We're going for a framework tender from a regional training authority that equips technical colleges. They want a mobile robot with an arm: a self-driving base, a six-axis collaborative arm on top and a two-finger gripper. It fetches parts, loads machines and carries work between them while students walk about. Plan on 120 a year. The gripper has to handle 5 kg, on parts up to 75 mm wide, and set them down from above on a 900 mm high table, 250 mm in from the front edge, with the base parked nose-on and 50 mm off. The top carries 100 kg, spread out, on a clear flat area of at least 450 x 450 mm, no more than 650 mm off the floor.

The workshops are dry, with floor joints up to 5 mm high and tight aisles, so keep it within 950 mm long, 650 mm wide and 180 kg. It should do 1.2 m/s fully loaded and last an 8 hour shift on a 48 V battery. It charges itself at docks the colleges already have, whose two contacts sit 54.5 and 84.5 mm above the floor. The tender calls for ISO 3691-4 on the vehicle and ISO 10218 on the arm. If it's stopped or loses power, the arm mustn't sag or drop its part, and one person has to be able to push the machine clear.

Because it's a public tender, other suppliers' kit must fit. The tool face is ISO 9409-1-50-4-M6, and the arm must also bolt onto the colleges' benches, which have four M8 threads on a 132 mm circle. College technicians look after it, so the battery has to come out from outside with hand tools.

---

**Reaching over the nose**

The table fixes the layout. A part held 20 mm above a 900 mm table, gripped from above, puts the first wrist axis well over 1100 mm high. With 212 mm from that axis to the middle of the pads (83 to the tool face, 129 beyond it), it is at 1132. My shoulder axis is at 677, so the wrist must rise 455.

I stand the arm 256 mm ahead of the drive axle, 162 behind the nose. The part is then 162 + 50 + 250 = 462 mm out. The last two wrist housings cover 90 of that, so the first wrist axis lies hypot(372, 455) = 588 mm from the shoulder. Links of 361 and 268 mm give 629. With the elbow up, the forearm also clears the table's edge. An arm over the drive axle would balance better, but would need hypot(628, 455) = 775 mm, and it would cut the load area in two. Forward it goes. That leaves about 520 x 450 mm of clear deck behind it, 580 mm high.

The arm stands on a 120 x 120 x 4 steel column that runs down to the cabinet floor, so the deck carries none of its moment. The deck is 4 mm aluminium on a steel rim and two 30 x 30 x 3 hoops. With 1000 N in the middle of one 470 mm span, a hoop bar sees 117.5 N m over 2340 mm³, or 50 MPa.

**Keeping two tyres on the floor**

Two driven wheels and four casters let it turn on the spot in an aisle. Six wheels in a rigid chassis would lift a driven wheel at the first 5 mm joint. Hanging the body on the wheel springs is no better: at 5 N/mm at each tyre, 1000 N on the deck would sink it by nearly 100 mm. So the body stands on the casters, and each driven wheel has its own sprung swing arm.

The spring gives 21 N/mm x 37 mm = about 780 N at half the wheel's lever. That is 390 N at the tyre, and the weight of motor and wheel makes it about 450 N whatever the deck carries. The arm swings 3.5 degrees each way on a 160 mm radius, 10 mm at the wheel, and a notched plate ends the travel.

The price is grip. The pivot is 68 mm up and 160 mm behind, so braking forward presses the tyre down, but braking in reverse, like pulling away forward, lightens it: 450 / (1 + 0.5 x 68/160) = 371 N. Two tyres at a friction of 0.5 then slow 261 kg (156 of robot, 105 of load) at 1.4 m/s². From 1.5 m/s that takes 0.80 m, plus 0.23 m for 0.15 s of response and 0.1 m to spare. Hence a 1.15 m protective field at full speed, and shorter ones lower down. The friction of 0.5 is assumed, and has to be measured on workshop floors. Forward there is grip to spare, so the drivers ramp the stop to 1.9 m/s²: I estimate that the empty robot's rear casters lift at about 2.3 m/s². A stop on the brakes alone has to be tested. Locked tyres would slow the empty robot at 450 / (1 - 0.5 x 68/160) / 156 = 3.7 m/s², so the brakes must slip at 1.9 too; the longer stop at full load, and its field, have to be worked out.

Each gearmotor gives 10 N m rated and 28 peak. Speeding up 261 kg at 0.5 m/s² with 2% rolling drag takes 182 N, or 6.8 N m a wheel.

**Torque up the arm**

The pads lie hypot(212, 90) = 230 mm from the first wrist axis, so at full stretch they are 361 + 268 + 230 = 859 mm from the shoulder. The part asks 5 x 9.81 x 0.859 = 42 N m. I put the arm beyond the shoulder at 8 kg, centred 0.5 m out: 39 N m more. That makes 81 against a rated 87 and a peak of 150. The motor's 1.2 N m through 100:1 is 120 N m before losses. It fits if those 8 kg prove right, with little to spare for continuous holding at full stretch.

One joint size throughout would simplify stock, but the large joint's bought insides weigh 1.84 kg against 0.40 for the small. Three at the wrists would add 1.44 x 3 x 9.81 x 0.63 = 27 N m and overload the shoulder. So there are three sizes on one pattern: large for base and shoulder, medium for the elbow (about 37 N m of 48 rated), small for the wrists. The worst wrist sees 5 x 9.81 x 0.230 = 11.3 N m, about 13 with the gripper, of 15.

Each joint stacks a crossed roller bearing, strain wave gear, frameless motor, spring-applied brake, two encoders and driver board round a hollow shaft. Three lip seals shut the gear's grease in. The links are 80 x 3 and 64 x 2.5 mm aluminium tubes, bonded and cross-pinned.

**Holding the part**

Two pads at 100 N each hold 5 kg at a friction of 0.25, which rubber should double. The linkage needs up to 620 N at its crosshead. A greased M6 spindle makes that from about 0.39 N m, within the direct motor's 0.6 N m peak, and it locks itself when power goes. A set screw in each knuckle locks the outer hinge so that the pads stay parallel; backed out six turns, it lets the fingers curl round a large part. The pads open to 85 mm.

**Wiring and stopping**

The battery feeds a main breaker, then fuses, then one contactor for the wheels and one for the arm. Logic has its own supply that no stop cuts, so nothing loses its position. Two 48 V wires and six thin cores run up to the last joint's board, through the hollow shafts. Rubber bushes grip them only at the boards, so a full turn spreads over a long free length. There are no hard stops in the arm, so the controller limits the twist to at most one turn each way.

Two 270 degree lidars at opposite corners look out through a 50 mm waist between skirt and cabinet, which keeps them inside the outline. Their heads start 201 mm above the floor, and that has a consequence below.

**Making 120 a year**

Chassis and cabinet are laser-cut plate and sawn section, welded and powder-coated, which needs jigs but no press tools. The skirt is 4 mm vacuum-formed ABS, so its pieces must draw off simple tools. Joint housings are sand-cast A356 with one core each, then bored. Caps are printed PA12. Flanges, shafts and tubes are turned. Motors, gears, bearings, brakes, lidars, wheel drivers, battery and casters are bought; the reducers' interface sizes must be checked against the supplier's drawings before ordering.

**Putting it together, and getting back in**

The chassis is welded first, then takes the swing arms, casters and electrics. The skirt's tail and sides drop over it, and the cabinet bolts down through its risers. Joints are built aside and plugged together from the foot outward, each spigot clocked by a pin and held by radial screws under a band. Gripper, decks, door, battery and covers follow.

For service, four hatch screws, two battery screws and a plug free the battery, which slides out by its handle. The nose comes off after four screws behind the side covers and opens the bay of fuses and contactors.

**Against the brief**

- Yearly 120: the processes suit it; not costed.
- 5 kg: not shown yet, with 81 of 87 N m at the shoulder and 13 of 15 at the wrist. The arm's 8 kg is my guess and must be added up from its pieces; the holding temperature is to be tested. Parts 75 mm wide: met, 85.
- Table: met with the pads 20 mm above it, 588 of 629 mm. They can go only 52 mm higher there, so the buyer must say how high up taller parts are gripped. Deck: met, 520 x 450 mm at 580, where 450 x 450 at up to 650 is asked. When the base joint turns, though, the shoulder swings 41 mm above its front end, so a taller load there limits that turn; the height of the loads is a question for the buyer too.
- 100 kg spread out: met on paper. Even at the tail edge, a 145 kg robot with its arm folded, centred 15 mm ahead of the axle, keeps 1422 x 0.267 - 900 x 0.252 - 1000 x 0.130 = 23 N m on its front casters. Sideways the casters can touch the floor as close as 168 mm to the centreline, so I keep the load's centre inside that. A tilt test must confirm this, and the outstretched arm over nose and side.
- 5 mm joints: the wheel travel covers them, but fully loaded from a standstill it's missed. Two 75 mm casters square against a 5 mm edge need 830 x 0.58 = 480 N, and the tyres grip for 371. One caster at a time needs 240 N and passes; for two, the controller backs off and takes a run. At 0.2 m/s the robot carries 0.5 x 261 x 0.2² = 5.2 J, and lifting both casters takes 830 x 0.005 = 4.2 J; this is to be tested.
- Size: met, 822 mm over the stop button by 560, of 950 by 650. Mass: budget 145 kg, though the pieces add up nearer 156; under 180 either way, to be weighed.
- 1.2 m/s: met, 1.5. Eight hours: to be tested; 48 x 35 / 190 W = 8.8 h if the average draw proves right and the battery gives its full charge.
- Dock contacts: heights met, but the bars lie 13.5 mm behind the nose's foremost point, so the docks' reach is to be tested.
- Tool face: met. With its rim on the recess's floor, the contact disc would leave 5.2 of the 6 mm free, and a tool with a longer centring boss wouldn't seat. So the disc is sunk by the rim's 0.8 mm. That puts its face level with the floor, so its live rings must lie a little below the face, within reach of the plug's sprung pins, or a metal boss of the full 6 mm would short them. Our pin sits in the gripper's coupling, which leaves the hole free for a tool that brings its own.
- Bench circle: met. On the robot the arm's wires leave through the underside of its foot. A bench would need a hole there, and the colleges promise only threads, so the foot also has a 16 mm outlet in its side, wide enough for the wires' plugs. Its edges are drawn sharp and must be rounded, because the wires turn against them. On the robot it lies under the deck.
- ISO 3691-4: missed as it stands. The lidars look over the 200 mm test body lying on the floor; it needs more safety scanners, looking out lower through slits in the skirt, where spines and wings would block the view of two. A bumper would touch with 0.80 m still to brake. ISO 10218: not shown; to be assessed, from the stop functions to the force of the arm's touch on a student.
- No sag, no drop: met on paper. The brakes hold 1.5 x 100 = 150 N m against 81 at the shoulder, 120 against 37 at the elbow and 30 against 13 at the wrists. The dip while they close, and the spindle's grip under vibration and as the rubber pads creep, are to be tested.
- Push clear: possible only with charge in the battery, because lifting the wheel brakes takes power. Missed with a flat one. The wheel brakes need a hand release, worked from outside; its run to motors that swing with the wheels has to be worked out. Fully loaded, rolling takes 261 x 9.81 x 0.02 = 51 N plus the gearmotors' drag, which must be measured before one person's push is shown to be enough. A 5 mm joint adds 240 N even one caster at a time.
- Battery from outside with hand tools: met, six screws and a plug.

**Blind near the floor, stuck when flat**

Lower scanners, and slipping brakes with a hand release, hold up the robot's release. The model that follows has neither yet.

design.py (build123d, millimetres) builds the pieces and their assembly, and ends with product, the parts list, where each made piece names the folder of its shop programs. Its other words: bodies: what moves as one, the first standing still; joins: how the copies of a body hold; joints: a tree, each at 0 in the pose drawn; stops: copies that meet at the end of a range; loops: pins that close a linkage; couples: gears, screws, belts and cables; followers: pushed along until they touch; rolls: how it runs on the floor; springs: their two ends; cables: drawn only; order: each copy with the way it comes from, and how far; show: about six seconds of the product at work; along: threaded on before the wire is fixed; carries: the load of its use; yearly: how many are made in a year; spec: the ratings, loads, sizes and flows of such a product; drives: what moves each axis; tools: tool points with their payload. Part 1 of 5:

FILE: design.py
"""Mobile manipulator: a differential-drive base, a cabinet, a six-axis arm and a two-finger gripper.

The origin lies on the floor under the middle of the drive axle. The nose points to -y.
"""

from dataclasses import dataclass, replace
from functools import cache
from math import asin, atan2, copysign, cos, degrees, hypot, radians, sin, sqrt, tan

from build123d import *


# ---- Plan shared by base and cabinet
WIDTH, NOSE_Y, TAIL_Y = 560, -418, 382
SIDE_R, CORNER_R, CORNER_Y, TAIL_BEVEL = 2650, 55, 333, 30

# ---- Skirt
SKIRT_Z, BASE_TOP, CHAMFER, WALL = 24, 197, 7, 4
SEAM_Y, SEAM = 294, 0.4
COVER_TOP, COVER_R = 176, 20
SIDE_DENT = (8.5, 120, 155)  # depth, top of the flat, top of the ramp
NOSE_DENT, DENT_BLEND = (8.5, 104, 140), 70
STRIP_W, STRIP_H, STRIP_Z = 362, 8, 175.5
DOCK_W, DOCK_H, DOCK_Z = 130, 8, (54.5, 84.5)
CONTACT = (100, 6, 10)  # length, height, depth
HATCH_W, HATCH_TOP, HATCH_R, HATCH_NOTCH = 284, 179, 18, (130, 96, 15)
HATCH_SCREW_X, HATCH_SCREW_Z = 126, (50, 121)
NICHE_AT, NICHE_DEPTH, NICHE_W, NICHE_Z, NICHE_FLARE = 39, 22, 42, 125, 40
BREAKER, BREAKER_Z, SOCKET_D, SOCKET_Z = (25, 46), 157, 30, 68
LUG_Y, LUG, LUG_TOP, LUG_SCREWS = 283, (16, 36), 186, 11  # lugs behind the side covers
COVER_SCREW_Z, COVER_TOP_SCREW_Z, COVER_FOOT = (38, 128), 166, (146, 36)
RAIL_LUG, FOOT_BLOCK = (12, 30, 28), (12, 20, 12)
NOSE_LUG, NOSE_LUG_START, NOSE_TONGUE, NOSE_SCREW_Y = (10, 12), 150, (6, 222), (232, 250)
TAIL_LUG, TAIL_LUG_SCREWS = (16, 28, 110), (-7, 5)

# ---- Chassis
FLOOR_Z, FLOOR_T, PLATE_T = 30, 4, 5
UNDER_TOP = BASE_TOP - PLATE_T
SPINE_X, SPINE_Y, MOTOR_WINDOW = 121, (-372, 358), (100, 105)
WING_Y, WING_X, REAR_WING_X, REAR_WING_Y = 200, 258, 186, 108
POST, POSTS = 20, [(x * 176, y * 190) for x in (-1, 1) for y in (-1, 1)] + [(-111, -256), (111, -256)]
HATCH_POST, POST_NOTCH = (12, 20, 120), (10, 30)
SHELF_Z, SHELF_T, SHELF_END = 100, 8, (236, 312)
SHELF_TOP = SHELF_Z + SHELF_T
CASTER_AT, CASTER_WHEEL, CASTER_TRAIL, CASTER_WELL = (186, 270), (75, 25), 18, 118
CASTER_PLATE, CASTER_HOLES = (70, 60, 3), (54, 44)
LOOM_D, LOOM_Z, LOOM_X, HARNESS_Y, PORT_D = 30, 150, 144, -150, 24

# ---- Drive
WHEEL_D, WHEEL_W, WHEEL_X, HUB_D = 150, 40, 214, 120
AXLE_Z = WHEEL_D / 2
# The body stands on four casters that are fast to the chassis. A coil spring presses each swing arm's wheel onto the floor with 450 N,
# whatever the deck carries, and lets it follow 10 mm up or down
SWING_X, SWING_T, PIVOT_Y, PIVOT_Z, SWING_RANGE = 190, 10, 160, 68, (-3.5, 3.5)
SWING_HUB_R, SWING_ROOT_R, SWING_EYE_R, SWING_NOSE_H = 48, 30, 25, 28
PIVOT_D, BUSH, PIVOT_TUBE_D, PIVOT_TUBE_L, PIVOT_BOSS_D, PIVOT_PILOT = 25, (30, 20), 38, 56, 40, 24
PIVOT_PLAY = 0.1  # off the journal; 0.07 is left when the bushes are pressed into their tube, which is bored after welding
PIVOT_WASHER, END_FLOAT = (13, 37, 3), 0.2  # ISO 7093
WHEEL_SPRING, WHEEL_SPRING_L, WHEEL_SPRING_AT = {"wire": 5, "outer": 40, "active_coils": 7, "free_length": 117}, 80, (167, 80, 53)
SPRING_PAD, SPRING_PEG, SEAT_T, SEAT_SINK = (44, 8), (28, 15), 4, 6
SPRING_BRACKET_Z, SPRING_BRACKET_T, PRELOAD_SCREW = 175, 10, (12, 60)
STOP_Y, STOP_X, STOP_TOP = -100, (186, 206), 130
GEARBOX, GEARBOX_PILOT, GEARBOX_PCD, SERVO = (80, 65), 56, 72, (60, 112)
WHEEL_FLANGE, WHEEL_PCD, WHEEL_WEB = (50, 222), 36, 8

# ---- Equipment in the base
LIDAR_AT, LIDAR_WELL, LIDAR_W, LIDAR_Z, LIDAR_HEAD = (196, 290), 92, 62, (155, 201), (54, 42)
BRACKET_T, BRACKET_REACH, BRACKET_SCREWS, LIDAR_SCREWS = 3, 100, (20, 138), (8, 20)
BATTERY, BATTERY_Y, BATTERY_EAR, CLAMP_SCREW_X = (228, 264, 140), 200, 16, 80
BATTERY_EAR_T, PACKER, CLAMP_LIP = 2.5, (190, 14, 3), 12
BATTERY_TAB, HANDLE, HANDLE_Z = (24, 3), (130, 44, 10), 85
BATTERY_PLUG, PLUG_NOSE, PLUG_AT = (48, 16, 37), 12, (-20, 152)
TRAY_T, TRAY_LIP = 1.5, 20
DRIVER, DRIVER_AT = (72, 78, 42), (58, -98)
NAVIGATOR, NAVIGATOR_Y = (150, 105, 52), -222
RADIO, RADIO_SCREWS = (50, 34, 24), (46, 18)
CONVERTER, CHARGE_RELAY, BAY_AT = (74, 68, 32), (48, 40, 40), (195, -144)  # in the bays ahead of the drive wheels
DIN_Y, DIN_L, DIN_SCREW_X, TERMINAL_STEP = -322, 230, 106, 18
CONTACT_BLOCK, CONTACT_SCREW_X, BLOCK_SCREW_X = (140, 16, 66), 35, 55
RING_LUG, LUG_WINDOW = (8, 1, 14), 18

# ---- Cabinet
CABINET_Z, DECK_Z, DECK_T, SKIN_T = 247, 580, 4, 1.5
CABINET_FLOOR = CABINET_Z + FLOOR_T
RIM_W = 22
RIM_Z = DECK_Z - DECK_T - PLATE_T
RISER_X, RISER_Y, RISER_W = 180, (-250, 230), 40
RISER_SLEEVE = 16  # carries a bolt's force through the hollow riser
CROSS_RISER, CORNER_RISER, CORNER_RISER_AT = (250, 60), (54, 30), (185, -283, 40)
TUBE, TUBE_WALL, HOOP_Y, HOOP_X, DOOR_POST_X = 30, 3, (-130, 110), 235, 140
DOOR_W, DOOR_Z, DOOR_T, DOOR_R, DOOR_SCREW_Z = 300, (262, 532), 3, 8, (290, 397, 504)
VENTS, VENT_PITCH, VENT, VENT_END_H, VENT_Z = 41, 5.7, (2.6, 14), 9, 536
BUTTON_Z, BUTTON_X, BUTTON_D, LAMP_Y, LAMP, LAMP_HOLE = 558, 81, 16, -373, (48, 11), 22
STOP_FLUTES = 12
DECK_SCREWS_FRONT = [(-254, -279), (254, -279), (0, -408)]
DECK_SCREWS_REAR = [(s * x, y) for x, y in ((259, -237), (270, 0), (259, 237)) for s in (-1, 1)]
ARM_OPENING, ARM_NOTCH, DECK_HOLE, PRY_SLOT = 143, (78, 18), (331, 32), (58, 2.5)
COLUMN, COLUMN_WALL, HEAD, HEAD_T, ARM_PLATE_T, ARM_PLATE_SCREWS = 120, 4, (170, 150), 10, 15, (146, 126)
COLUMN_PORT_Z, ARM_BORE = 440, 40
CONTROLLER, CONTROLLER_Y = (290, 190, 150), -10
FAN, FAN_HOLES, FAN_X, FAN_Z = (60, 25), 50, 116, 512
FAN_PLATE, FAN_PLATE_Y, CLINCH = (308, 72, 2), -376, (5.4, 7.9, 2)
GRILLE_PITCH, GRILLE_SLOT, GRILLE, GUARD_T = 11, 7, (32, 50, 56, 50, 32), 1

# ---- Arm
ARM_Y, FOOT_Z, J1_Z = -256, 545, 616
UPPER_ARM, FOREARM = 361, 268
FOOT_D, FOOT_PCD, FOOT_T, FOOT_NECK_Z, FOOT_CONE_D, SCALLOP_D = 149, 132, 8, 600, 144, 18
FOOT_OUTLET = (16, 20, 135)  # diameter, height over the mounting face, angle
UPPER_TUBE, FORE_TUBE, PLUG_L = (80, 3), (64, 2.5), 20
TUBE_SKIM, GLUE_PLAY, CROSS_PIN = 0.5, 0.15, (4, 6)  # the tubes' ends are bored for their plugs
KEY_PIN, KEY_DEPTH, PILOT_L, BEARING_BOSS = (3, 8), 5, 2, 2
ELBOW_LEG, ELBOW_R = 54, 46
GAP, BAND_T, CAP_SLOPE, CAP_WALL, CAP_LIP = 0.5, 1, 21, 2.5, 1.8
TOOL_L, TOOL_PCD, TOOL_PILOT, TOOL_PLUG_Z = 42, 50, 31.5, 24  # ISO 9409-1-50-4-M6
BOARD_T, BOSS_D, EAR_T, WASHER_T = 1.6, 9, 2.5, 0.5
SOCKETS = ("Rim power", "Rim signal", "Hub power", "Hub signal", "Motor", "Brake")
SIGNAL_CORE, SIGNAL_HOLE, BRAKE_LEAD, BRAKE_SLOT = 1.2, 2.6, 1, 3


@dataclass(frozen=True)
class Size:
    """One size of arm joint. Heights run from the output face toward the cap; the branch points along +x."""

    name: str
    d: float
    cross: float  # height of the branch's axis
    branch: float  # from the joint's axis to the face of what the branch carries
    cap: tuple  # seam above the branch's axis, crown above it, tilt of the crown, edge radius
    cap_screws: tuple  # thread, length, radius, count, first angle
    spigot: tuple  # diameter, length, bore
    radial: tuple  # thread, length, count
    gear: tuple  # size, diameter, flexspline, cup length, spline width
    boss: tuple  # diameter, bore and thickness of the flexspline's boss
    boss_screws: tuple  # thread, length, circle, count
    seal: tuple  # bore and width of the output's lip seal
    shaft_seal: tuple  # bore, outside and width of the seal in the bulkhead
    tube_seal: tuple  # outside and width of the seal in the wave generator
    roller: tuple  # race, width
    gear_screws: tuple  # thread, length, circle, count
    flange_screws: tuple  # thread, length, circle, count
    bulkhead: float
    motor: tuple  # stator, rotor, rotor bore, length
    end_turns: tuple  # diameter and depth of their recess in the bulkhead
    ball: tuple  # number, bore, inner ring, outside, width
    nest: float  # how far the rear bearing lies inside the stator
    tube: tuple  # outside and bore of the cable tube
    room: float  # bore of the housing round the bearing plate, brake and board
    posts: tuple  # radius, first angle, length of the stud
    brake: tuple  # diameter, length
    torque: tuple  # motor, joint rated, joint peak, brake in N m
    wires: tuple  # across one wire of the incoming bus and one of the motor
    port: float  # the board's two holes for the bus
    angles: tuple  # of the motor's lead, the brake's lead and the encoder heads
    sockets: tuple  # for each of SOCKETS, direction and distance from the hole of its lead

    r = property(lambda j: j.d / 2)
    neck = property(lambda j: j.d / 2 - GAP)
    radial_z = property(lambda j: -(j.spigot[1] + GAP) / 2)
    rim = property(lambda j: j.cross + j.cap[0])
    crown = property(lambda j: j.cross + j.cap[1])
    wall = property(lambda j: min(j.gear[1] / 2 + 4.5, j.room / 2 + 3.5))
    cup_z = property(lambda j: j.seal[1] + j.roller[1])
    gear_z = property(lambda j: j.cup_z + j.gear[3])
    spline_z = property(lambda j: j.gear_z - j.gear[4])
    hub_z = property(lambda j: max(j.spline_z - j.tube_seal[1], j.cup_z + j.boss[2] + j.boss_screws[0] + GAP))
    shaft_z = property(lambda j: j.hub_z + j.tube_seal[1])
    seat_z = property(lambda j: j.gear_z + j.shaft_seal[2])
    front_z = property(lambda j: j.seat_z + j.ball[4])
    motor_z = property(lambda j: j.gear_z + j.bulkhead)
    stack_z = property(lambda j: j.motor_z + j.end_turns[1])
    ledge_z = property(lambda j: j.motor_z + j.motor[3] + 1)
    rear_z = property(lambda j: j.ledge_z - j.nest)
    plate_t = property(lambda j: j.ball[4] + 2 - j.nest)
    brake_z = property(lambda j: j.ledge_z + j.plate_t)
    ring_z = property(lambda j: j.brake_z + j.brake[1] + GAP)
    board_z = property(lambda j: j.ring_z + 6)
    board_r = property(lambda j: j.room / 2 - 0.5)
    notch = property(lambda j: j.board_r - j.port / 2 - 1)
    lead_slot = property(lambda j: round(3 * j.wires[1] + 1.2))
    tube_seat = property(lambda j: j.tube[0] - TUBE_SKIM)
    post_l = property(lambda j: j.board_z - j.brake_z - EAR_T)
    head_z = property(lambda j: j.gear_z + 1.8 * j.gear_screws[0] - j.gear_screws[1])


# The shoulder and elbow have long-cup high-torque reducers: size 25 is rated 87 / 204 N m, and size 20 52 / 107 N m.
# The wrists have short-cup size 17, rated 16 / 37 N m; 5 kg between the pads asks 13 N m of them.
# Boss, bore and screws of each flexspline are those of the stock cup sets CSG-25-2A, CSG-20-2A and CSD-17-2A with the large bore.
# Three lip seals shut each reducer's grease in: at the output, on the rotor shaft, and on the cable tube.
LARGE = Size("Large", 112, 61, 72, cap=(38, 63, 9, 6), cap_screws=(3, 12, 50.5, 6, 30), spigot=(100, 13, 84), radial=(4, 12, 8),
             gear=(25, 85, 64, 34, 10), boss=(40, 20, 3), boss_screws=(6, 12, 30, 8), seal=(70, 4), shaft_seal=(22, 28, 4), tube_seal=(22, 3),
             roller=(62, 14), gear_screws=(4, 50, 76, 12), flange_screws=(5, 16, 46, 12),
             bulkhead=6.5, motor=(76, 46, 30, 25), end_turns=(70, 6), ball=(6705, 25, 26.8, 32, 4), nest=2, tube=(16, 14), room=92,
             posts=(41.5, 100, 16), brake=(56, 12), torque=(1.2, 87, 150, 1.5), wires=(2.6, 2.2), port=13, angles=(238, 125, 215),
             sockets=((145, 30), (110, 18), (155, 26), (200, 20), (15, 20), (345, 7)))
MEDIUM = Size("Medium", 86, 53, 55, cap=(27, 47, 5, 5), cap_screws=(3, 12, 39.3, 4, 45), spigot=(75, 11, 58), radial=(3, 10, 8),
              gear=(20, 70, 51, 29, 7.5), boss=(32, 16, 3), boss_screws=(5, 10, 24, 8), seal=(56, 3), shaft_seal=(22, 28, 4), tube_seal=(22, 3),
              roller=(50, 10), gear_screws=(3, 40, 62, 16), flange_screws=(4, 12, 38, 10),
              bulkhead=5.5, motor=(60, 38, 30, 19), end_turns=(57, 4), ball=(6705, 25, 26.8, 32, 4), nest=3, tube=(14, 12), room=72,
              posts=(32.5, 90, 16), brake=(46, 10), torque=(0.6, 48, 107, 1.2), wires=(2.6, 2.2), port=13, angles=(242, 68, 215),
              sockets=((148, 30), (112, 16), (168, 16), (208, 16), (12, 15), (262, 5)))
SMALL = Size("Small", 66, 41, 49, cap=(22, 40, 2, 4), cap_screws=(2.5, 10, 29.3, 3, 60), spigot=(56, 11, 42), radial=(3, 8, 6),
             gear=(17, 60, 43.5, 12.5, 5), boss=(27.2, 15, 2), boss_screws=(3, 8, 21, 10), seal=(50, 3), shaft_seal=(15, 21, 3), tube_seal=(14, 3),
             roller=(40, 8), gear_screws=(2.5, 20, 53, 12), flange_screws=(3, 10, 30, 8),
             bulkhead=8, motor=(38, 23, 18, 16), end_turns=(35, 3), ball=(6802, 15, 17.9, 24, 5), nest=0, tube=(10, 8), room=52,
             posts=(22.2, 90, 20), brake=(32, 7), torque=(0.2, 15, 28, 0.3), wires=(1.6, 1.2), port=8, angles=(228, 105, 130),
             sockets=((150, 19), (115, 11), (156, 11.5), (203, 11.5), (4, 8), (215, 5)))
WRIST = replace(SMALL, cross=53.5, cap=(25, 43, 2, 4))  # the first wrist's longer housing, round the same works
# Diameter, height, and the angle from the key pin to the cross pin.
SHOULDER_CONE, ELBOW_COLLAR, FORE_CONE, WRIST_COLLAR = (110, 14, 40), (82, 2, -40), (84, 12, 0), (65, 2, 90)
UPPER_TUBE_L = UPPER_ARM - LARGE.branch - MEDIUM.branch + 2 * GAP - SHOULDER_CONE[1] - ELBOW_COLLAR[1]
FORE_TUBE_L = FOREARM - ELBOW_LEG - SMALL.branch + 2 * GAP - FORE_CONE[1] - WRIST_COLLAR[1]

# ---- Gripper: (outward, toward the fingertips) from the middle of the tool face
HAND_D, COUPLING_T, CUP_CONE, CUP_END = 74, 10, (30, 58), 42
CUP_FLOOR, CUP_SCREWS, PALM_SCREWS, PALM_SCREW_Z = 9.5, (57, 26), (37, 20), 70
# A frameless torque motor sits straight on the spindle, whose ball bearing takes the thrust
HAND_STATOR, HAND_ROTOR, HAND_BALL = (50, 16), (30, 35, 10), (6000, 10, 15.1, 26, 8)
HAND_DRIVER, HAND_DRIVER_PCD, HAND_DRIVER_ROOM, MAGNET = 32, 36, (28, 6), (4, 2)
SPINDLE_COLLAR, SPINDLE_TAIL, SPINDLE_TIP, RELIEF_L, BALL_RELIEF = (13, 1), 8, 4, 2, (20, 1.5)
STATOR_TOP = CUP_END - CUP_FLOOR - GAP
ROTOR_Z = STATOR_TOP - (HAND_STATOR[1] + HAND_ROTOR[2]) / 2
TAIL_Z = ROTOR_Z - SPINDLE_TAIL / 2 - GAP
PALM_T, PALM_SLOT, PALM_END, PALM_PLAN = 28, 14.1, 76, ((25, 42), (38, 51), (38, 59), (25, 76))
PALM_FOOT, PALM_BLEND = 0.5, 4
KNUCKLE_AT, LINK_AT, LINK, OPENING = (30.5, 55), (12.5, 61), (38, 44), 85
LINK_L, OUTER_LEAN, OUTER, OUTER_PIN, RIB = hypot(*LINK), 7, (6.5, 54, 26), (-8, -46), (-28, -24)
CUP_FLAT_Y, LINK_HOLES, LINK_HOLE_D = 24, (10, 17, 24), 1.5
CUP_DOWELS, PALM_DOWEL_AT, CONTACT_D, CONTACT_RIM = 63, (12.5, 11.5), 16, 0.8
CONTACT_WAYS, CONTACT_PITCH = 6, 1.4  # from the middle: 24 V, 0 V, CAN high, first stop line, CAN low, second stop line
# A set screw in each knuckle's horn bears on the outer link's rib and locks their hinge, so that the whole pad stays parallel at 100 N.
# Backed out, it frees the finger to curl round a large part, and the spring straightens it again
LOCK_SCREW, LOCK_AT, LOCK_TURNS = (3, 20), (7.9, -3), 6
FINGER_SPRING, SPRING_AT, SPRING_POCKET, CURL = {"wire": 0.7, "outer": 5, "active_coils": 11, "free_length": 20.5}, (7.9, 2, 3.3), 5.5, 25
SPRING_L = RIB[0] + 1 - OUTER_PIN[1] - SPRING_AT[1]
FINGER_T, TIP, PAD, PLAY = 14, (-6.5, -0.5, 6, 42, 20), 1.5, 0.3
CROSSHEAD, CROSS_PIN_AT, CROSS_PIN_L, ROCKER_T, SPINDLE = (33, 8, 11), (12.5, 62.5), 12, 7, (6, 1)
GRIP_TURN = degrees(atan2(*LINK) - asin((LINK[0] - OPENING / 2) / LINK_L))
ROCKER = (CROSS_PIN_AT[0] - KNUCKLE_AT[0], CROSS_PIN_AT[1] - KNUCKLE_AT[1])
GRIP_STROKE = ROCKER[1] + ROCKER[0] * tan(atan2(ROCKER[1], -ROCKER[0]) - radians(GRIP_TURN))
GRIP_RANGE = 360 * GRIP_STROKE / SPINDLE[1]
BRIDGE = CROSS_PIN_AT[1] + CROSSHEAD[1] / 2

# ---- Metric threads: pitch, tap drill, clearance hole, cap head, key
METRIC = {2.5: (0.45, 2.05, 2.9, 4.5, 2), 3: (0.5, 2.5, 3.4, 5.5, 2.5), 4: (0.7, 3.3, 4.5, 7, 3), 5: (0.8, 4.2, 5.5, 8.5, 4),
          6: (1, 5, 6.6, 10, 5), 8: (1.25, 6.8, 9, 13, 6), 12: (1.75, 10.2, 13.5, 18, 10)}
PRESS, BOND = 0.04, 0.06  # interference of a press fit, and play of a bonded seat, on the diameter
PIN_HOLE = {3: 2.97, 4: 3.97}  # reamed to +0.01; a ground m6 pin (+0.002 to +0.012) is 0.022 to 0.042 tight in it
SLIP = 0.02  # on a dowel's diameter, in the part that lifts off it
UP, DOWN = (Align.CENTER, Align.CENTER, Align.MIN), (Align.CENTER, Align.CENTER, Align.MAX)
CUT = Mode.SUBTRACT


# ======================================================================================================================
# Sketches and hole tools
# ======================================================================================================================
def polygon(points, plane=Plane.XY):
    return plane * Face(Wire.make_polygon(points))


def section(points, lead_in=0.0):
    """Half section of a round piece from (radius, height) corners, with its outside square corners chamfered."""
    corners = [Vector(*p) for p in points]
    turn = sum(a.cross(b).Z for a, b in zip(corners, corners[1:] + corners[:1]))
    broken = []
    for before, corner, after in zip(corners[-1:] + corners, corners, corners[1:] + corners[:1]):
        a, b = before - corner, after - corner
        if lead_in and corner.X > 0 and abs(a.dot(b)) < 1e-6 and b.cross(a).Z * turn > 0 and min(a.length, b.length) > 2.4 * lead_in:
            broken += [corner + a.normalized() * lead_in, corner + b.normalized() * lead_in]
        else:
            broken.append(corner)
    return polygon(broken, Plane.XZ)


def ring(bore, outside, z0, z1, lead_in=0.0):
    return section([(bore / 2, z0), (outside / 2, z0), (outside / 2, z1), (bore / 2, z1)], lead_in)


def hole_tool(points):
    return Solid.revolve(section([(0, points[0][1]), *points, (0, points[-1][1])]), 360, Axis.Z)


def drilled(d, depth, above=0.0):
    return hole_tool([(d / 2, above), (d / 2, -depth)])


def clearance(m, depth, above=0.0):
    return drilled(METRIC[m][2], depth, above)


def tapped(m, depth, above=0.0):
    """A blind thread, drilled three pitches deeper."""
    pitch, core = METRIC[m][:2]
    return hole_tool([(m / 2, above), (m / 2, -depth), (core / 2, -depth), (core / 2, -depth - 3 * pitch)])


def countersunk(m, depth, above=1.0):
    """For ISO 10642."""
    head, shank = 1.12 * m, METRIC[m][2] / 2
    return hole_tool([(head, above), (head, 0), (shank, shank - head), (shank, -depth)])


def counterbored(m, depth, above):
    """The head bears at the origin."""
    head, shank = METRIC[m][3] / 2 + 0.25, METRIC[m][2] / 2
    return hole_tool([(head, above), (head, 0), (shank, 0), (shank, -depth)])


def holes(tool, places):
    add([place * tool for place in places], mode=CUT)


def facing(origin, normal, x_dir=None):
    return Plane(origin, x_dir=x_dir, z_dir=normal).location


FLIP = Rot(180, 0, 0)


def circle_of(d, count, z=0.0, first=0.0, turn=Pos()):
    return [Rot(0, 0, first + k * 360 / count) * Pos(d / 2, 0, z) * turn for k in range(count)]


def grid_of(w, h, z=0.0, turn=Pos()):
    return [Pos(x * w / 2, y * h / 2, z) * turn for x in (-1, 1) for y in (-1, 1)]


def turned_2d(point, angle):
    return tuple(Vector(*point).rotate(Axis.Z, angle))[:2]


def lever(a, ra, b, rb):
    """Two circles and their common tangents."""
    a, b = Vector(*a), Vector(*b)
    way, lean = (b - a).normalized(), degrees(asin((ra - rb) / (b - a).length))
    left, right = way.rotate(Axis.Z, 90 - lean), way.rotate(Axis.Z, lean - 90)
    with BuildSketch() as s:
        with BuildLine():
            Line(a + right * ra, b + right * rb)
            ThreePointArc(b + right * rb, b + way * rb, b + left * rb)
            Line(b + left * rb, a + left * ra)
            ThreePointArc(a + left * ra, a - way * ra, a + right * ra)
        make_face()
    return s.sketch


# ======================================================================================================================
# Skirt
# ======================================================================================================================
def side_x(y, inset=0.0):
    return WIDTH / 2 - SIDE_R + sqrt((SIDE_R - inset) ** 2 - y * y)


def on_side(side, y, z, inset=0.0):
    """A place on the crowned side, facing out; its x runs along the side and its y is up."""
    lean = asin(y / SIDE_R)
    normal = Vector(side * cos(lean), sin(lean), 0)
    return facing(Vector(side * side_x(y), y, z) - normal * inset, normal, Vector(0, 0, 1).cross(normal))


def on_tail(x, z, inset=0.0):
    return facing((x, TAIL_Y - inset, z), (0, 1, 0), (-1, 0, 0))


TAIL_HALF = side_x(CORNER_Y) - (TAIL_Y - CORNER_Y) / tan(radians(TAIL_BEVEL))
NOSE_R = (side_x(CORNER_Y) ** 2 + (NOSE_Y + CORNER_Y) ** 2) / (-2 * (NOSE_Y + CORNER_Y))
SIDE_FLAT_X, NOSE_FLAT_Y = WIDTH / 2 - SIDE_DENT[0], NOSE_Y + NOSE_DENT[0]


def on_niche(z, inset=0.0):
    """A place on the bevel of the rear right corner."""
    return Pos(-TAIL_HALF, TAIL_Y) * Rot(0, 0, TAIL_BEVEL) * facing((-NICHE_AT, -inset, z), (0, 1, 0), (-1, 0, 0))


@cache
def plan(inset=0.0):
    """A round nose, two crowned sides and a bevelled tail, smaller all round by inset."""
    half, y = TAIL_HALF - inset * tan(radians(TAIL_BEVEL / 2)), TAIL_Y - inset
    far = (half + WIDTH, y - WIDTH * tan(radians(TAIL_BEVEL)))
    with BuildSketch() as s:
        Polygon((far[0], NOSE_Y - 1), far, (half, y), (-half, y), (-far[0], far[1]), (-far[0], NOSE_Y - 1), align=None)
        for centre, radius in (((0, NOSE_Y + NOSE_R), NOSE_R), ((WIDTH / 2 - SIDE_R, 0), SIDE_R), ((SIDE_R - WIDTH / 2, 0), SIDE_R)):
            with Locations(Pos(*centre) * Rot(0, 0, 90)):
                Circle(radius - inset, mode=Mode.INTERSECT)
        fillet(s.vertices(), CORNER_R - inset)
    return s.sketch


def dent(face, sizes, inset, plane):
    """Section of a flat that is let into a crowned wall and blends into a ramp."""
    depth, flat, ramp = sizes
    x, z = face - depth - inset, flat + inset * depth / (ramp - flat) / 2
    with BuildSketch(plane) as s:
        Polygon((x, -50), (x + 3 * depth, -50), (x + 3 * depth, z + 3 * (ramp - flat)), (x, z), align=None)
        fillet(s.vertices().sort_by_distance((x, z))[0], DENT_BLEND + inset)
    return s.sketch


def niche(inset):
    """Back and mouth of the flared recess for the breaker."""
    half, low = NICHE_W / 2 + inset * tan(radians(45 - NICHE_FLARE / 2)), -inset * tan(radians(22.5))
    out = NICHE_DEPTH + 10
    return [polygon([(-w, y), (w, y), (w, 150), (-w, 150)], Plane(on_niche(NICHE_Z, NICHE_DEPTH + inset - d)))
            for w, y, d in ((half, low, 0), (half + out * tan(radians(NICHE_FLARE)), low - out, out))]


@cache
def skirt_form(inset=0.0, spare=0.0):
    """The base's body, smaller all round by inset, and running on by spare at the top and the bottom."""
    with BuildPart() as p:
        extrude(Pos(0, 0, SKIRT_Z - spare) * plan(inset), BASE_TOP - SKIRT_Z + 2 * spare, dir=(0, 0, 1))
        chamfer(p.edges().group_by(Axis.Z)[-1], CHAMFER + spare + inset * tan(radians(22.5)))
        for plane in (Plane.XZ, Plane.XZ.rotated((0, 0, 180))):
            extrude(dent(WIDTH / 2, SIDE_DENT, inset, plane), SEAM_Y, both=True, mode=CUT)
        extrude(dent(-NOSE_Y, NOSE_DENT, inset, Plane.XZ.rotated((0, 0, -90))), WIDTH / 2, both=True, mode=CUT)
        recess = loft(niche(inset), ruled=True, mode=CUT)
        back = Plane(on_niche(0, NICHE_DEPTH + inset))
        mouth = [e for e in p.edges() if recess.distance_to(e @ 0.5) < 0.01 and min(back.to_local_coords(v).Z for v in e.vertices()) > 1]
        fillet([e for e in mouth if (e @ 0.5).Z < BASE_TOP + spare - 0.1], WALL + 1 - inset)
    return p.part


@cache
def skirt():
    with BuildPart() as p:
        add(skirt_form())
        add(skirt_form(WALL, 2), mode=CUT)
    return p.part


def opening(width, top, radius, plane):
    """An opening that is round at its top corners and runs out at the bottom of the skirt."""
    with BuildSketch(plane) as s:
        RectangleRounded(width, 2 * top, radius)
    return s.sketch


def nose_slots():
    with BuildSketch(Plane.XZ.offset(-NOSE_Y + 1)) as s:
        with Locations((0, STRIP_Z)):
            RectangleRounded(STRIP_W, STRIP_H + PLAY, 3.2)
        with Locations(*[(0, z) for z in DOCK_Z]):
            RectangleRounded(DOCK_W, DOCK_H, 3.2)
    return s.sketch


def make_nose_shell():
    with BuildPart() as p:
        add(skirt())
        split(bisect_by=Plane.XZ.offset(SEAM_Y))
        extrude(nose_slots(), -60, mode=CUT)
    return p.part


def make_tail_shell():
    with BuildPart() as p:
        add(skirt())
        split(bisect_by=Plane.XZ.offset(-SEAM_Y), keep=Keep.BOTTOM)
        extrude(opening(HATCH_W, HATCH_TOP, HATCH_R, Plane(on_tail(0, 0))), -2 * WALL, mode=CUT)
        with BuildSketch(Plane(on_niche(BREAKER_Z, NICHE_DEPTH))):
            RectangleRounded(*BREAKER, 3.2)
        extrude(amount=-WALL - 1, mode=CUT)
        holes(drilled(SOCKET_D + 0.4, WALL + 2, 1), [on_niche(SOCKET_Z)])
    return p.part


def make_side_rail():
    with BuildPart() as p:
        add(skirt())
        with Locations((WIDTH / 2, 0, COVER_TOP - COVER_R + 8)):
            Box(100, 2 * SEAM_Y - 0.5, 100, align=UP, mode=Mode.INTERSECT)
        extrude(opening(2 * SEAM_Y, COVER_TOP, COVER_R, Plane.YZ), WIDTH, mode=CUT)
    return p.part


COVER_SCREWS = [on_side(1, s * LUG_Y, z) for s in (-1, 1) for z in COVER_SCREW_Z]
COVER_SMALL_SCREWS = [on_side(1, 0, COVER_TOP_SCREW_Z)] + [facing((SIDE_FLAT_X, s * COVER_FOOT[0], COVER_FOOT[1]), (1, 0, 0)) for s in (-1, 1)]


def make_side_cover():
    with BuildPart() as p:
        add(skirt())
        extrude(opening(2 * (SEAM_Y - SEAM), COVER_TOP - SEAM, COVER_R - SEAM, Plane.YZ), WIDTH, mode=Mode.INTERSECT)
        holes(countersunk(4, WALL + 1), COVER_SCREWS)
        holes(countersunk(3, WALL + 1), COVER_SMALL_SCREWS)
    return p.part


HATCH_SCREWS = [Pos(s * HATCH_SCREW_X, z, WALL) for s in (-1, 1) for z in HATCH_SCREW_Z]


def make_hatch():
    wide, narrow, high = HATCH_NOTCH
    with BuildPart() as p:
        with BuildSketch():
            add(opening(HATCH_W - 2 * SEAM, HATCH_TOP - SEAM, HATCH_R - SEAM, Plane.XY))
            Polygon((-HATCH_W, -HATCH_TOP), (HATCH_W, -HATCH_TOP), (HATCH_W, SKIRT_Z), (wide / 2, SKIRT_Z), (narrow / 2, SKIRT_Z + high),
                    (-narrow / 2, SKIRT_Z + high), (-wide / 2, SKIRT_Z), (-HATCH_W, SKIRT_Z), align=None, mode=CUT)
        extrude(amount=WALL)
        holes(countersunk(3, WALL), HATCH_SCREWS)
    return p.part


def make_corner_lug():
    """Bonded under the end of a side rail, behind the seam; z is its length and +x its outer face."""
    with BuildPart() as p:
        Box(*LUG, LUG_TOP - FLOOR_Z, align=UP)
        holes(tapped(4, 9.5), [facing((LUG[0] / 2, 0, z - FLOOR_Z), (1, 0, 0)) for z in COVER_SCREW_Z])
        holes(tapped(4, 10), [Pos(0, s * LUG_SCREWS) * FLIP for s in (-1, 1)])
    return p.part


NOSE_SCREWS = [facing((SHELF_END[0] + NOSE_TONGUE[0], y, 0), (1, 0, 0)) for y in NOSE_SCREW_Y]


def make_nose_lug():
    """A rib that is bonded into a corner of the nose; its tongue lies along the edge of the caster shelf. Drawn with the nose toward +y."""
    (width, thick), seam = NOSE_LUG, LUG_Y + LUG[1] / 2 + 2
    with BuildPart() as p:
        with BuildSketch() as s:
            add(mirror(plan(WALL + BOND), Plane.XZ, mode=Mode.PRIVATE))
            with Locations((NOSE_LUG_START, seam)):
                Rectangle(WIDTH, WIDTH, align=Align.MIN, mode=Mode.INTERSECT)
            with BuildSketch(mode=CUT):
                add(mirror(plan(WALL + width), Plane.XZ, mode=Mode.PRIVATE))
                with Locations((SHELF_END[0], 0)):
                    Rectangle(WIDTH, 1000, align=(Align.MIN, Align.CENTER), mode=CUT)
            with Locations((SHELF_END[0], NOSE_TONGUE[1])):
                Rectangle(NOSE_TONGUE[0], seam - NOSE_TONGUE[1], align=Align.MIN)
            fillet(s.vertices().sort_by_distance((SHELF_END[0], seam + 30))[0], 5)
        extrude(amount=thick / 2, both=True)
        holes(clearance(4, NOSE_TONGUE[0]), NOSE_SCREWS)
    return p.part


def make_tail_lug():
    """Bonded into the tail beside the hatch."""
    with BuildPart() as p:
        Box(*TAIL_LUG, align=UP)
        holes(tapped(4, 10), [Pos(0, y) * FLIP for y in TAIL_LUG_SCREWS])
    return p.part


def make_rail_lug():
    with BuildPart() as p:
        Box(*RAIL_LUG, align=DOWN)
        holes(drilled(3, RAIL_LUG[0]), [facing((RAIL_LUG[0] / 2, 0, COVER_TOP_SCREW_Z - LUG_TOP), (1, 0, 0))])
    return p.part


def nose_band(outer, inner, width):
    """Plan of a strip that follows the nose between two insets."""
    with BuildSketch() as s:
        with Locations((0, NOSE_Y + NOSE_R)):
            Circle(NOSE_R - outer)
            Circle(NOSE_R - inner, mode=CUT)
        with Locations((0, NOSE_Y)):
            Rectangle(width, 200, mode=Mode.INTERSECT)
    return s.sketch


def make_diffuser():
    with BuildPart() as p:
        with BuildSketch():
            add(nose_band(0, WALL + 4, STRIP_W - 7))
            add(nose_band(WALL + BOND, WALL + 4, STRIP_W + 16))
        extrude(amount=STRIP_H)
    return p.part


def make_led_strip():
    with BuildPart() as p:
        extrude(nose_band(WALL + 4, WALL + 6, STRIP_W - 10), STRIP_H)
    return p.part


CONTACT_SCREWS = [facing((s * CONTACT_SCREW_X, CONTACT_BLOCK[1], z - FLOOR_Z), (0, 1, 0)) for z in DOCK_Z for s in (-1, 1)]
CONTACT_TERMINALS = [facing((0, CONTACT[2], z - FLOOR_Z), (0, 1, 0), (s, 0, 0)) for s, z in zip((-1, 1), DOCK_Z)]
BLOCK_SCREWS = [Pos(s * BLOCK_SCREW_X, CONTACT_BLOCK[1] + 7, 6) for s in (-1, 1)]
BLOCK_AT = Pos(0, NOSE_FLAT_Y + WALL + 1, FLOOR_Z)


def make_contact_block():
    """Insulates the dock contacts behind their slots. Each lead's ring lug lies in a window, on the bare copper."""
    width, depth, height = CONTACT_BLOCK
    with BuildPart() as p:
        Box(width, depth, height, align=(Align.CENTER, Align.MIN, Align.MIN))
        Box(width, depth + 14, 6, align=(Align.CENTER, Align.MIN, Align.MIN))
        with Locations(*[(0, 0, z - FLOOR_Z) for z in DOCK_Z]):
            Box(CONTACT[0] + 0.6, 2 * CONTACT[2], CONTACT[1] + 0.6, mode=CUT)
        holes(clearance(4, depth), CONTACT_SCREWS)
        holes(drilled(LUG_WINDOW, 0.5, depth), CONTACT_TERMINALS)
        holes(clearance(4, 6), BLOCK_SCREWS)
    return p.part


def make_dock_contact():
    with BuildPart() as p:
        Box(CONTACT[0], CONTACT[2], CONTACT[1], align=(Align.CENTER, Align.MIN, Align.CENTER))
        holes(tapped(4, 6.2), [facing((s * CONTACT_SCREW_X, CONTACT[2], 0), (0, 1, 0)) for s in (-1, 0, 1)])
    return p.part


# ======================================================================================================================
# Chassis and drive
# ======================================================================================================================
QUARTERS = [(x, y) for x in (-1, 1) for y in (-1, 1)]
HALF_TURNS = (Pos(), Rot(0, 0, 180))
LUG_PLACES = [on_side(x, y * LUG_Y, FLOOR_Z, WALL + BOND + LUG[0] / 2) * facing((0, 0, 0), (0, 1, 0), (0, 0, 1)) for x, y in QUARTERS]
LUG_FEET = [lug * Pos(0, s * LUG_SCREWS, -FLOOR_T) * FLIP for lug in LUG_PLACES for s in (-1, 1)]
TAIL_LUG_PLACES = [Pos(s * (HATCH_W + TAIL_LUG[0] + 2) / 2, TAIL_Y - WALL - BOND - TAIL_LUG[1] / 2, FLOOR_Z) for s in (-1, 1)]
TAIL_FEET = [lug * Pos(0, y, -FLOOR_T) * FLIP for lug in TAIL_LUG_PLACES for y in TAIL_LUG_SCREWS]
LIDAR_FRAME = Pos(*LIDAR_AT, LIDAR_Z[0]) * Rot(0, 0, 45)  # +x looks out of the corner
RADIO_FRAME = Pos(*LIDAR_AT, SHELF_TOP) * Rot(0, 0, 45) * Pos(-RADIO_SCREWS[0], 0)
RADIO_FEET = [Pos(0, s * RADIO_SCREWS[1], 0) for s in (-1, 1)]
PACKER_Y = -(BATTERY[1] + PACKER[1]) / 2 - BATTERY_EAR - GAP  # from the middle of the battery
CLAMP_FEET = [Pos(s * CLAMP_SCREW_X, PACKER_Y) for s in (-1, 1)]
FLOOR_END, FLOOR_NOTCH = TAIL_Y - WALL - 1.5, (HATCH_NOTCH[0] + 6, 54, 8)
DRIVER_PLACES = [Pos(s * DRIVER_AT[0], DRIVER_AT[1], FLOOR_Z) for s in (-1, 1)]
NAVIGATOR_AT = Pos(0, NAVIGATOR_Y, FLOOR_Z)
CONVERTER_AT, CHARGE_RELAY_AT = [Pos(s * BAY_AT[0], BAY_AT[1], FLOOR_Z) for s in (1, -1)]
DIN_SCREWS = [Pos(s * DIN_SCREW_X, DIN_Y, FLOOR_Z + 1) for s in (-1, 1)]
EAR, CASE_EAR_T = 12, 4  # mounting ears of the bought cases


def ears(case, count=2):
    """Screw places on the ears of a bought case."""
    return [Pos(s * (case[0] + EAR) / 2, y, CASE_EAR_T) for s in (-1, 1) for y in ([0] if count == 2 else [-case[1] / 3, case[1] / 3])]


def plan_points(places):
    return [(p.position.X, p.position.Y) for p in places]


CASE_SCREWS = [at * ear for at, case, count in (*[(at, DRIVER, 2) for at in DRIVER_PLACES], (NAVIGATOR_AT, NAVIGATOR, 4), (CONVERTER_AT, CONVERTER, 4),
                                                (CHARGE_RELAY_AT, CHARGE_RELAY, 2)) for ear in ears(case, count)]


def make_chassis_floor():
    with BuildPart() as p:
        with BuildSketch():
            add(plan(WALL + 1.5))
            with Locations((0, NOSE_FLAT_Y + WALL + 1)):
                Rectangle(2 * (SIDE_FLAT_X - WALL - 1.5), 1000, align=(Align.CENTER, Align.MIN), mode=Mode.INTERSECT)
            with Locations(*[(s * WIDTH / 2, 0) for s in (-1, 1)]):
                RectangleRounded(WIDTH - 2 * (SPINE_X - 10), WHEEL_D + 30, 10, mode=CUT)
            with Locations((0, TAIL_Y)):
                RectangleRounded(*FLOOR_NOTCH, mode=CUT)
            with GridLocations(2 * CASTER_AT[0], 2 * CASTER_AT[1], 2, 2):
                Circle(CASTER_WELL / 2, mode=CUT)
            with Locations(plan_points(LUG_FEET + TAIL_FEET)):
                Circle(METRIC[4][2] / 2, mode=CUT)
            with Locations(plan_points(CASE_SCREWS + DIN_SCREWS + [BLOCK_AT * at for at in BLOCK_SCREWS] + [Pos(0, BATTERY_Y) * at for at in CLAMP_FEET])):
                Circle(4 / 2, mode=CUT)
        extrude(amount=FLOOR_T)
    return p.part


def make_spine():
    """Drawn in the robot's y and z."""
    with BuildPart() as p:
        with BuildSketch():
            with Locations((SPINE_Y[0], FLOOR_Z)):
                Rectangle(SPINE_Y[1] - SPINE_Y[0], UNDER_TOP - FLOOR_Z, align=Align.MIN)
            with Locations((0, FLOOR_Z)):
                RectangleRounded(MOTOR_WINDOW[0], 2 * MOTOR_WINDOW[1], 20, mode=CUT)
            with Locations((HARNESS_Y, LOOM_Z)):
                Circle(LOOM_D / 2, mode=CUT)
            with Locations((PIVOT_Y, PIVOT_Z)):
                Circle(PIVOT_PILOT / 2 + 0.2, mode=CUT)
            with Locations(*[(end * LIDAR_AT[1] + s * BRACKET_SCREWS[0], BRACKET_SCREWS[1]) for end, s in QUARTERS]):
                Circle(4 / 2, mode=CUT)
        extrude(amount=PLATE_T)
    return p.part


def make_wing(reach=WING_X):
    """Drawn in the robot's x and z. The rear wings brace the springs' brackets, and end short of the swing arm."""
    with BuildPart() as p:
        with BuildSketch():
            with Locations((SPINE_X + PLATE_T, FLOOR_Z)):
                Rectangle(reach - SPINE_X - PLATE_T, UNDER_TOP - FLOOR_Z, align=Align.MIN)
            with Locations((LOOM_X, LOOM_Z)):
                Circle(PORT_D / 2, mode=CUT)
        extrude(amount=PLATE_T)
    return p.part


def make_caster_shelf():
    x, y = SPINE_X + PLATE_T, WING_Y + PLATE_T
    with BuildPart() as p:
        with BuildSketch() as s:
            with Locations((x, y)):
                Rectangle(SHELF_END[0] - x, SHELF_END[1] - y, align=Align.MIN)
            fillet(s.vertices().sort_by(Axis((0, 0, 0), (1, 1, 0)))[-1], 15)
            with Locations(CASTER_AT), GridLocations(*CASTER_HOLES, 2, 2):
                Circle(6 / 2, mode=CUT)
            with Locations(plan_points([RADIO_FRAME * at for at in RADIO_FEET])):
                Circle(4 / 2, mode=CUT)
        extrude(amount=SHELF_T / 2, both=True)
        holes(tapped(4, 9.5), [at * Pos(0, 0, -NOSE_TONGUE[0]) for at in NOSE_SCREWS])
    return p.part


def make_stop_plate():
    """Drawn in the robot's x and z. The swing arm's nose lies in its notch, which ends the travel both ways."""
    high, low = [PIVOT_Z + (AXLE_Z + s * SWING_NOSE_H / 2 - PIVOT_Z) / cos(radians(a)) + (STOP_Y - PIVOT_Y) * tan(radians(a)) for s, a in zip((1, -1), SWING_RANGE)]
    root, end = STOP_X
    with BuildPart() as p:
        with BuildSketch():
            with Locations((SPINE_X + PLATE_T, FLOOR_Z)):
                Rectangle(end - SPINE_X - PLATE_T, STOP_TOP - FLOOR_Z, align=Align.MIN)
            with Locations((end, (low + high) / 2)):
                RectangleRounded(2 * (end - root), high - low, 3, mode=CUT)
        extrude(amount=PLATE_T)
    return p.part


def make_spring_pad():
    """Welded to the swing arm's inner face, which lies toward +x."""
    width, thick = SPRING_PAD
    with BuildPart() as p:
        with BuildSketch():
            Circle(width / 2)
            Rectangle(SWING_X - WHEEL_SPRING_AT[0], width, align=(Align.MIN, Align.CENTER))
            Circle(SPRING_PEG[0] / 2 + 0.1, mode=CUT)
        extrude(amount=-thick)
    return p.part


def make_spring_peg():
    with BuildPart() as p:
        revolve(ring(0, SPRING_PEG[0], -SPRING_PAD[1], SPRING_PEG[1]), Axis.Z)
    return p.part


def make_spring_seat():
    """Its spigot stands in the spring, and the tip of the preload screw in its hole."""
    peg, rim = SPRING_PEG[0] / 2, WHEEL_SPRING["outer"] / 2
    with BuildPart() as p:
        revolve(section([(0, -SPRING_PEG[1]), (peg, -SPRING_PEG[1]), (peg, 0), (rim, 0), (rim, SEAT_T), (0, SEAT_T)], 0.8), Axis.Z)
        holes(drilled(PRELOAD_SCREW[0] + GAP, SEAT_SINK), [Pos(0, 0, SEAT_T)])
    return p.part


def make_spring_bracket():
    """Welded into the corner between the spine and a rear wing, over the spring."""
    x, y = SPINE_X + PLATE_T, WHEEL_SPRING_AT[1] - SPRING_PAD[0] / 2
    with BuildPart() as p:
        with BuildSketch() as s:
            with Locations((x, y)):
                Rectangle(REAR_WING_X - x, REAR_WING_Y - y, align=Align.MIN)
            fillet(s.vertices().sort_by(Axis((0, 0, 0), (1, -1, 0)))[-1], 15)
            with Locations(WHEEL_SPRING_AT[:2]):
                Circle(PRELOAD_SCREW[0] / 2, mode=CUT)
        extrude(amount=SPRING_BRACKET_T / 2, both=True)
    return p.part


def make_coil_spring(spring, length):
    with BuildPart() as p:
        revolve(ring(spring["outer"] - 2 * spring["wire"], spring["outer"], 0, length), Axis.Z)
    return p.part


def make_post():
    with BuildPart() as p:
        Box(POST, POST, UNDER_TOP - FLOOR_Z, align=DOWN)
        holes(tapped(8, 16), [Pos()])
    return p.part


TAB_Y = TAIL_Y - WALL - POST_NOTCH[0]


def make_hatch_post():
    """The battery's tab is screwed into its notch."""
    depth, height = POST_NOTCH
    with BuildPart() as p:
        Box(*HATCH_POST, align=UP)
        with Locations((0, HATCH_POST[1] / 2, HANDLE_Z - FLOOR_Z)):
            Box(HATCH_POST[0], 2 * depth, height, mode=CUT)
        holes(tapped(3, 8), [facing((0, HATCH_POST[1] / 2, z - FLOOR_Z), (0, 1, 0)) for z in HATCH_SCREW_Z])
        holes(drilled(5, HATCH_POST[1]), [facing((0, HATCH_POST[1] / 2, HANDLE_Z - FLOOR_Z), (0, 1, 0))])
    return p.part


def make_cover_block():
    with BuildPart() as p:
        Box(*FOOT_BLOCK, align=UP)
        holes(drilled(3, FOOT_BLOCK[0]), [facing((FOOT_BLOCK[0] / 2, 0, COVER_FOOT[1] - FLOOR_Z), (1, 0, 0))])
    return p.part

def make_top_plate():
    reach = NICHE_W / 2 + 3
    with BuildPart() as p:
        with BuildSketch():
            add(plan(CHAMFER + WALL * sqrt(2) + SEAM))
            corners = [on_niche(0, depth) * Pos(s * w, 0) for s, w, depth in (
                (-1, reach, NICHE_DEPTH + WALL + SEAM), (1, reach, NICHE_DEPTH + WALL + SEAM),
                (1, reach + 30 * tan(radians(NICHE_FLARE)), NICHE_DEPTH + WALL - 30), (-1, reach + 30 * tan(radians(NICHE_FLARE)), NICHE_DEPTH + WALL - 30))]
            add(polygon(plan_points(corners)), mode=CUT)
            with Locations(LIDAR_AT, (-LIDAR_AT[0], -LIDAR_AT[1])):
                Circle(LIDAR_WELL / 2, mode=CUT)
            with Locations((0, HARNESS_Y)):
                Circle(LOOM_D / 2, mode=CUT)
            with Locations(POSTS):
                Circle(METRIC[8][2] / 2, mode=CUT)
        extrude(amount=PLATE_T)
    return p.part


BUSH_FLANGE_T = 1
JOURNAL_L = PIVOT_TUBE_L + 2 * BUSH_FLANGE_T + END_FLOAT


def make_pivot_boss():
    """A stub axle, welded into the spine and to a post. The swing arm's bushes run on its journal."""
    body, pilot, journal = REAR_WING_X - SPINE_X - PLATE_T, PIVOT_PILOT / 2, (PIVOT_D - PIVOT_PLAY) / 2
    with BuildPart() as p:
        revolve(section([(0, -PLATE_T), (pilot, -PLATE_T), (pilot, 0), (PIVOT_BOSS_D / 2, 0), (PIVOT_BOSS_D / 2, body), (journal, body),
                         (journal, body + JOURNAL_L), (0, body + JOURNAL_L)], 0.5), Axis.Z)
        holes(tapped(12, 25), [Pos(0, 0, body + JOURNAL_L)])
    return p.part


def make_swing_arm():
    """Drawn in the robot's y and z. Its nose reaches forward into the stop plate."""
    axle, pivot = (0, AXLE_Z), (PIVOT_Y, PIVOT_Z)
    with BuildPart() as p:
        with BuildSketch() as s:
            with Locations(axle):
                Circle(SWING_HUB_R)
                RectangleRounded(6 - STOP_Y, SWING_NOSE_H, 4, align=(Align.MAX, Align.CENTER))
            add(lever(axle, SWING_ROOT_R, pivot, SWING_EYE_R))
            fillet(s.vertices().sort_by_distance(axle)[:4], 15)
            with Locations(pivot):
                Circle(PIVOT_TUBE_D / 2 + 0.1, mode=CUT)
            with Locations(axle):
                Circle(GEARBOX_PILOT / 2 + 0.3, mode=CUT)
                with PolarLocations(GEARBOX_PCD / 2, 4, 45):
                    Circle(METRIC[6][2] / 2, mode=CUT)
        extrude(amount=SWING_T)
    return p.part


def make_pivot_tube():
    with BuildPart() as p:
        revolve(ring(BUSH[0], PIVOT_TUBE_D, 0, PIVOT_TUBE_L, 0.5), Axis.Z)
    return p.part


def make_wheel_hub():
    """z runs outward from the wheel's inner side."""
    seat, rim, outer = WHEEL_FLANGE[1] - WHEEL_X, HUB_D / 2 - 7, (HUB_D - BOND) / 2
    pilot = WHEEL_FLANGE[0] / 2 + 0.02
    with BuildPart() as p:
        revolve(section([(10, seat), (pilot, seat), (pilot, seat - 3), (rim, seat - 3), (rim, 0), (outer, 0), (outer, WHEEL_W), (rim, WHEEL_W),
                         (rim, seat + WHEEL_WEB), (10, seat + WHEEL_WEB)], 0.8), Axis.Z)
        holes(clearance(6, WHEEL_WEB), circle_of(WHEEL_PCD, 6, seat + WHEEL_WEB))
    return p.part


def bent_section(points, thickness, radius):
    """Section of bent sheet: points run along one face, and the metal lies on their left."""
    corners = [Vector(*p) for p in points]
    lefts = [(b - a).normalized().rotate(Axis.Z, 90) for a, b in zip(corners, corners[1:])]
    other = [c + (a + b if a != b else a) * thickness for c, a, b in zip(corners, lefts[:1] + lefts, lefts + lefts[-1:])]
    with BuildSketch() as s:
        add(polygon(corners + other[::-1]))
        for corner, across, a, b in zip(corners[1:], other[1:], lefts, lefts[1:]):
            outside, inside = (corner, across) if a.cross(b).Z > 0 else (across, corner)
            fillet(s.vertices().sort_by_distance(outside)[0], radius + thickness)
            fillet(s.vertices().sort_by_distance(inside)[0], radius)
    return s.sketch


BRACKET_AT = Pos(SPINE_X + PLATE_T, LIDAR_AT[1], LIDAR_Z[0])
BRACKET_DROP = LIDAR_Z[0] - BRACKET_SCREWS[1] + 10
BRACKET_LINE = [(BRACKET_T, -BRACKET_DROP), (BRACKET_T, -BRACKET_T), (BRACKET_REACH, -BRACKET_T)]
BRACKET_FEET = [facing((BRACKET_T, s * BRACKET_SCREWS[0], BRACKET_SCREWS[1] - LIDAR_Z[0]), (1, 0, 0)) for s in (-1, 1)]
LIDAR_HOLES = [Pos(LIDAR_SCREWS[0], s * LIDAR_SCREWS[1]) for s in (-1, 1)]
BRACKET_HOLES = [BRACKET_AT.inverse() * LIDAR_FRAME * at for at in LIDAR_HOLES]


def make_lidar_bracket():
    """An angle on the spine's outer face."""
    with BuildPart() as p:
        extrude(Plane.XZ * bent_section(BRACKET_LINE, BRACKET_T, BRACKET_T), LIDAR_W / 2, both=True)
        holes(clearance(4, BRACKET_T), BRACKET_FEET + BRACKET_HOLES)
    return p.part


TRAY_ENDS = (PACKER_Y - PACKER[1] / 2, FLOOR_END - BATTERY_Y)
TRAY_W, TRAY_L, TRAY_Y = BATTERY[0] + 8, TRAY_ENDS[1] - TRAY_ENDS[0], sum(TRAY_ENDS) / 2
TRAY_HOLES = [Pos(0, -TRAY_Y, TRAY_T) * at for at in CLAMP_FEET]
TRAY_LINE = [(-TRAY_W / 2, TRAY_LIP), (-TRAY_W / 2, 0), (TRAY_W / 2, 0), (TRAY_W / 2, TRAY_LIP)]


def tray_notch():
    with BuildSketch() as s:
        with Locations((0, TAIL_Y - BATTERY_Y - TRAY_Y)):
            RectangleRounded(*FLOOR_NOTCH)
    return s.sketch


def make_battery_tray():
    """It runs out to the floor's edge, so that the battery meets no step."""
    with BuildPart() as p:
        extrude(Plane.XZ * bent_section(TRAY_LINE, TRAY_T, TRAY_T), TRAY_L / 2, both=True)
        extrude(tray_notch(), TRAY_T, mode=CUT)
        holes(clearance(4, TRAY_T), TRAY_HOLES)
    return p.part


def make_battery_strip(lip=0.0):
    """The packer; with a lip, the clamp that lies on it. The battery's front ear slides under the lip."""
    length, width, thick = PACKER
    with BuildPart() as p:
        with BuildSketch():
            with Locations((0, lip / 2)):
                RectangleRounded(length, width + lip, 3)
            with GridLocations(2 * CLAMP_SCREW_X, 0, 2, 1):
                Circle(METRIC[4][2] / 2, mode=CUT)
        extrude(amount=thick)
    return p.part


# ======================================================================================================================
# Cabinet
# ======================================================================================================================
def box_section(width, height, wall):
    with BuildSketch() as s:
        RectangleRounded(width, height, 2 * wall)
        RectangleRounded(width - 2 * wall, height - 2 * wall, wall, mode=CUT)
    return s.sketch


WAIST = CABINET_Z - BASE_TOP
HEAD_Z = FOOT_Z - ARM_PLATE_T - HEAD_T
HOOP_BAR_Z = DECK_Z - DECK_T - TUBE / 2


def make_side_riser():
    with BuildPart() as p:
        extrude(Plane.XZ.offset(-RISER_Y[1]) * box_section(RISER_W, WAIST, TUBE_WALL), RISER_Y[1] - RISER_Y[0], dir=(0, -1, 0))
        holes(drilled(RISER_SLEEVE + 0.2, WAIST), [Pos(x - RISER_X, y, WAIST / 2) for x, y in POSTS[2:4]])
    return p.part


def make_cross_riser():
    with BuildPart() as p:
        extrude(Plane.YZ * box_section(CROSS_RISER[1], WAIST, TUBE_WALL), CROSS_RISER[0] / 2, both=True)
        holes(drilled(RISER_SLEEVE + 0.2, WAIST), [Pos(x, 0, WAIST / 2) for x, _ in POSTS[4:]])
    return p.part


def make_riser_sleeve():
    with BuildPart() as p:
        revolve(ring(METRIC[8][2], RISER_SLEEVE, 0, WAIST), Axis.Z)
    return p.part


def make_corner_riser():
    with BuildPart() as p:
        extrude(box_section(*CORNER_RISER, TUBE_WALL), WAIST)
    return p.part


CONTROLLER_AT = Pos(0, CONTROLLER_Y, CABINET_FLOOR)


def make_cabinet_floor():
    with BuildPart() as p:
        with BuildSketch():
            add(plan(SKIN_T))
            with Locations((0, HARNESS_Y)):
                Circle(LOOM_D / 2, mode=CUT)
            with Locations(POSTS):
                Circle(METRIC[8][2] / 2, mode=CUT)
            with Locations(plan_points([CONTROLLER_AT * ear for ear in ears(CONTROLLER, 4)])):
                Circle(4 / 2, mode=CUT)
            with Locations((0, 250)), GridLocations(16, 0, 13, 1):  # air inlet
                SlotOverall(60, 7, rotation=90, mode=CUT)
        extrude(amount=FLOOR_T)
    return p.part


def vent_slots():
    """Distance round the nose and height of each slot."""
    return [((k - (VENTS - 1) / 2) * VENT_PITCH, VENT[1] if 0 < k < VENTS - 1 else VENT_END_H) for k in range(VENTS)]


BUTTON_PLACES = [on_tail(x, BUTTON_Z) for x in (-BUTTON_X, 0, BUTTON_X)]
DOOR_H, DOOR_AT = DOOR_Z[1] - DOOR_Z[0], on_tail(0, sum(DOOR_Z) / 2, DOOR_T)
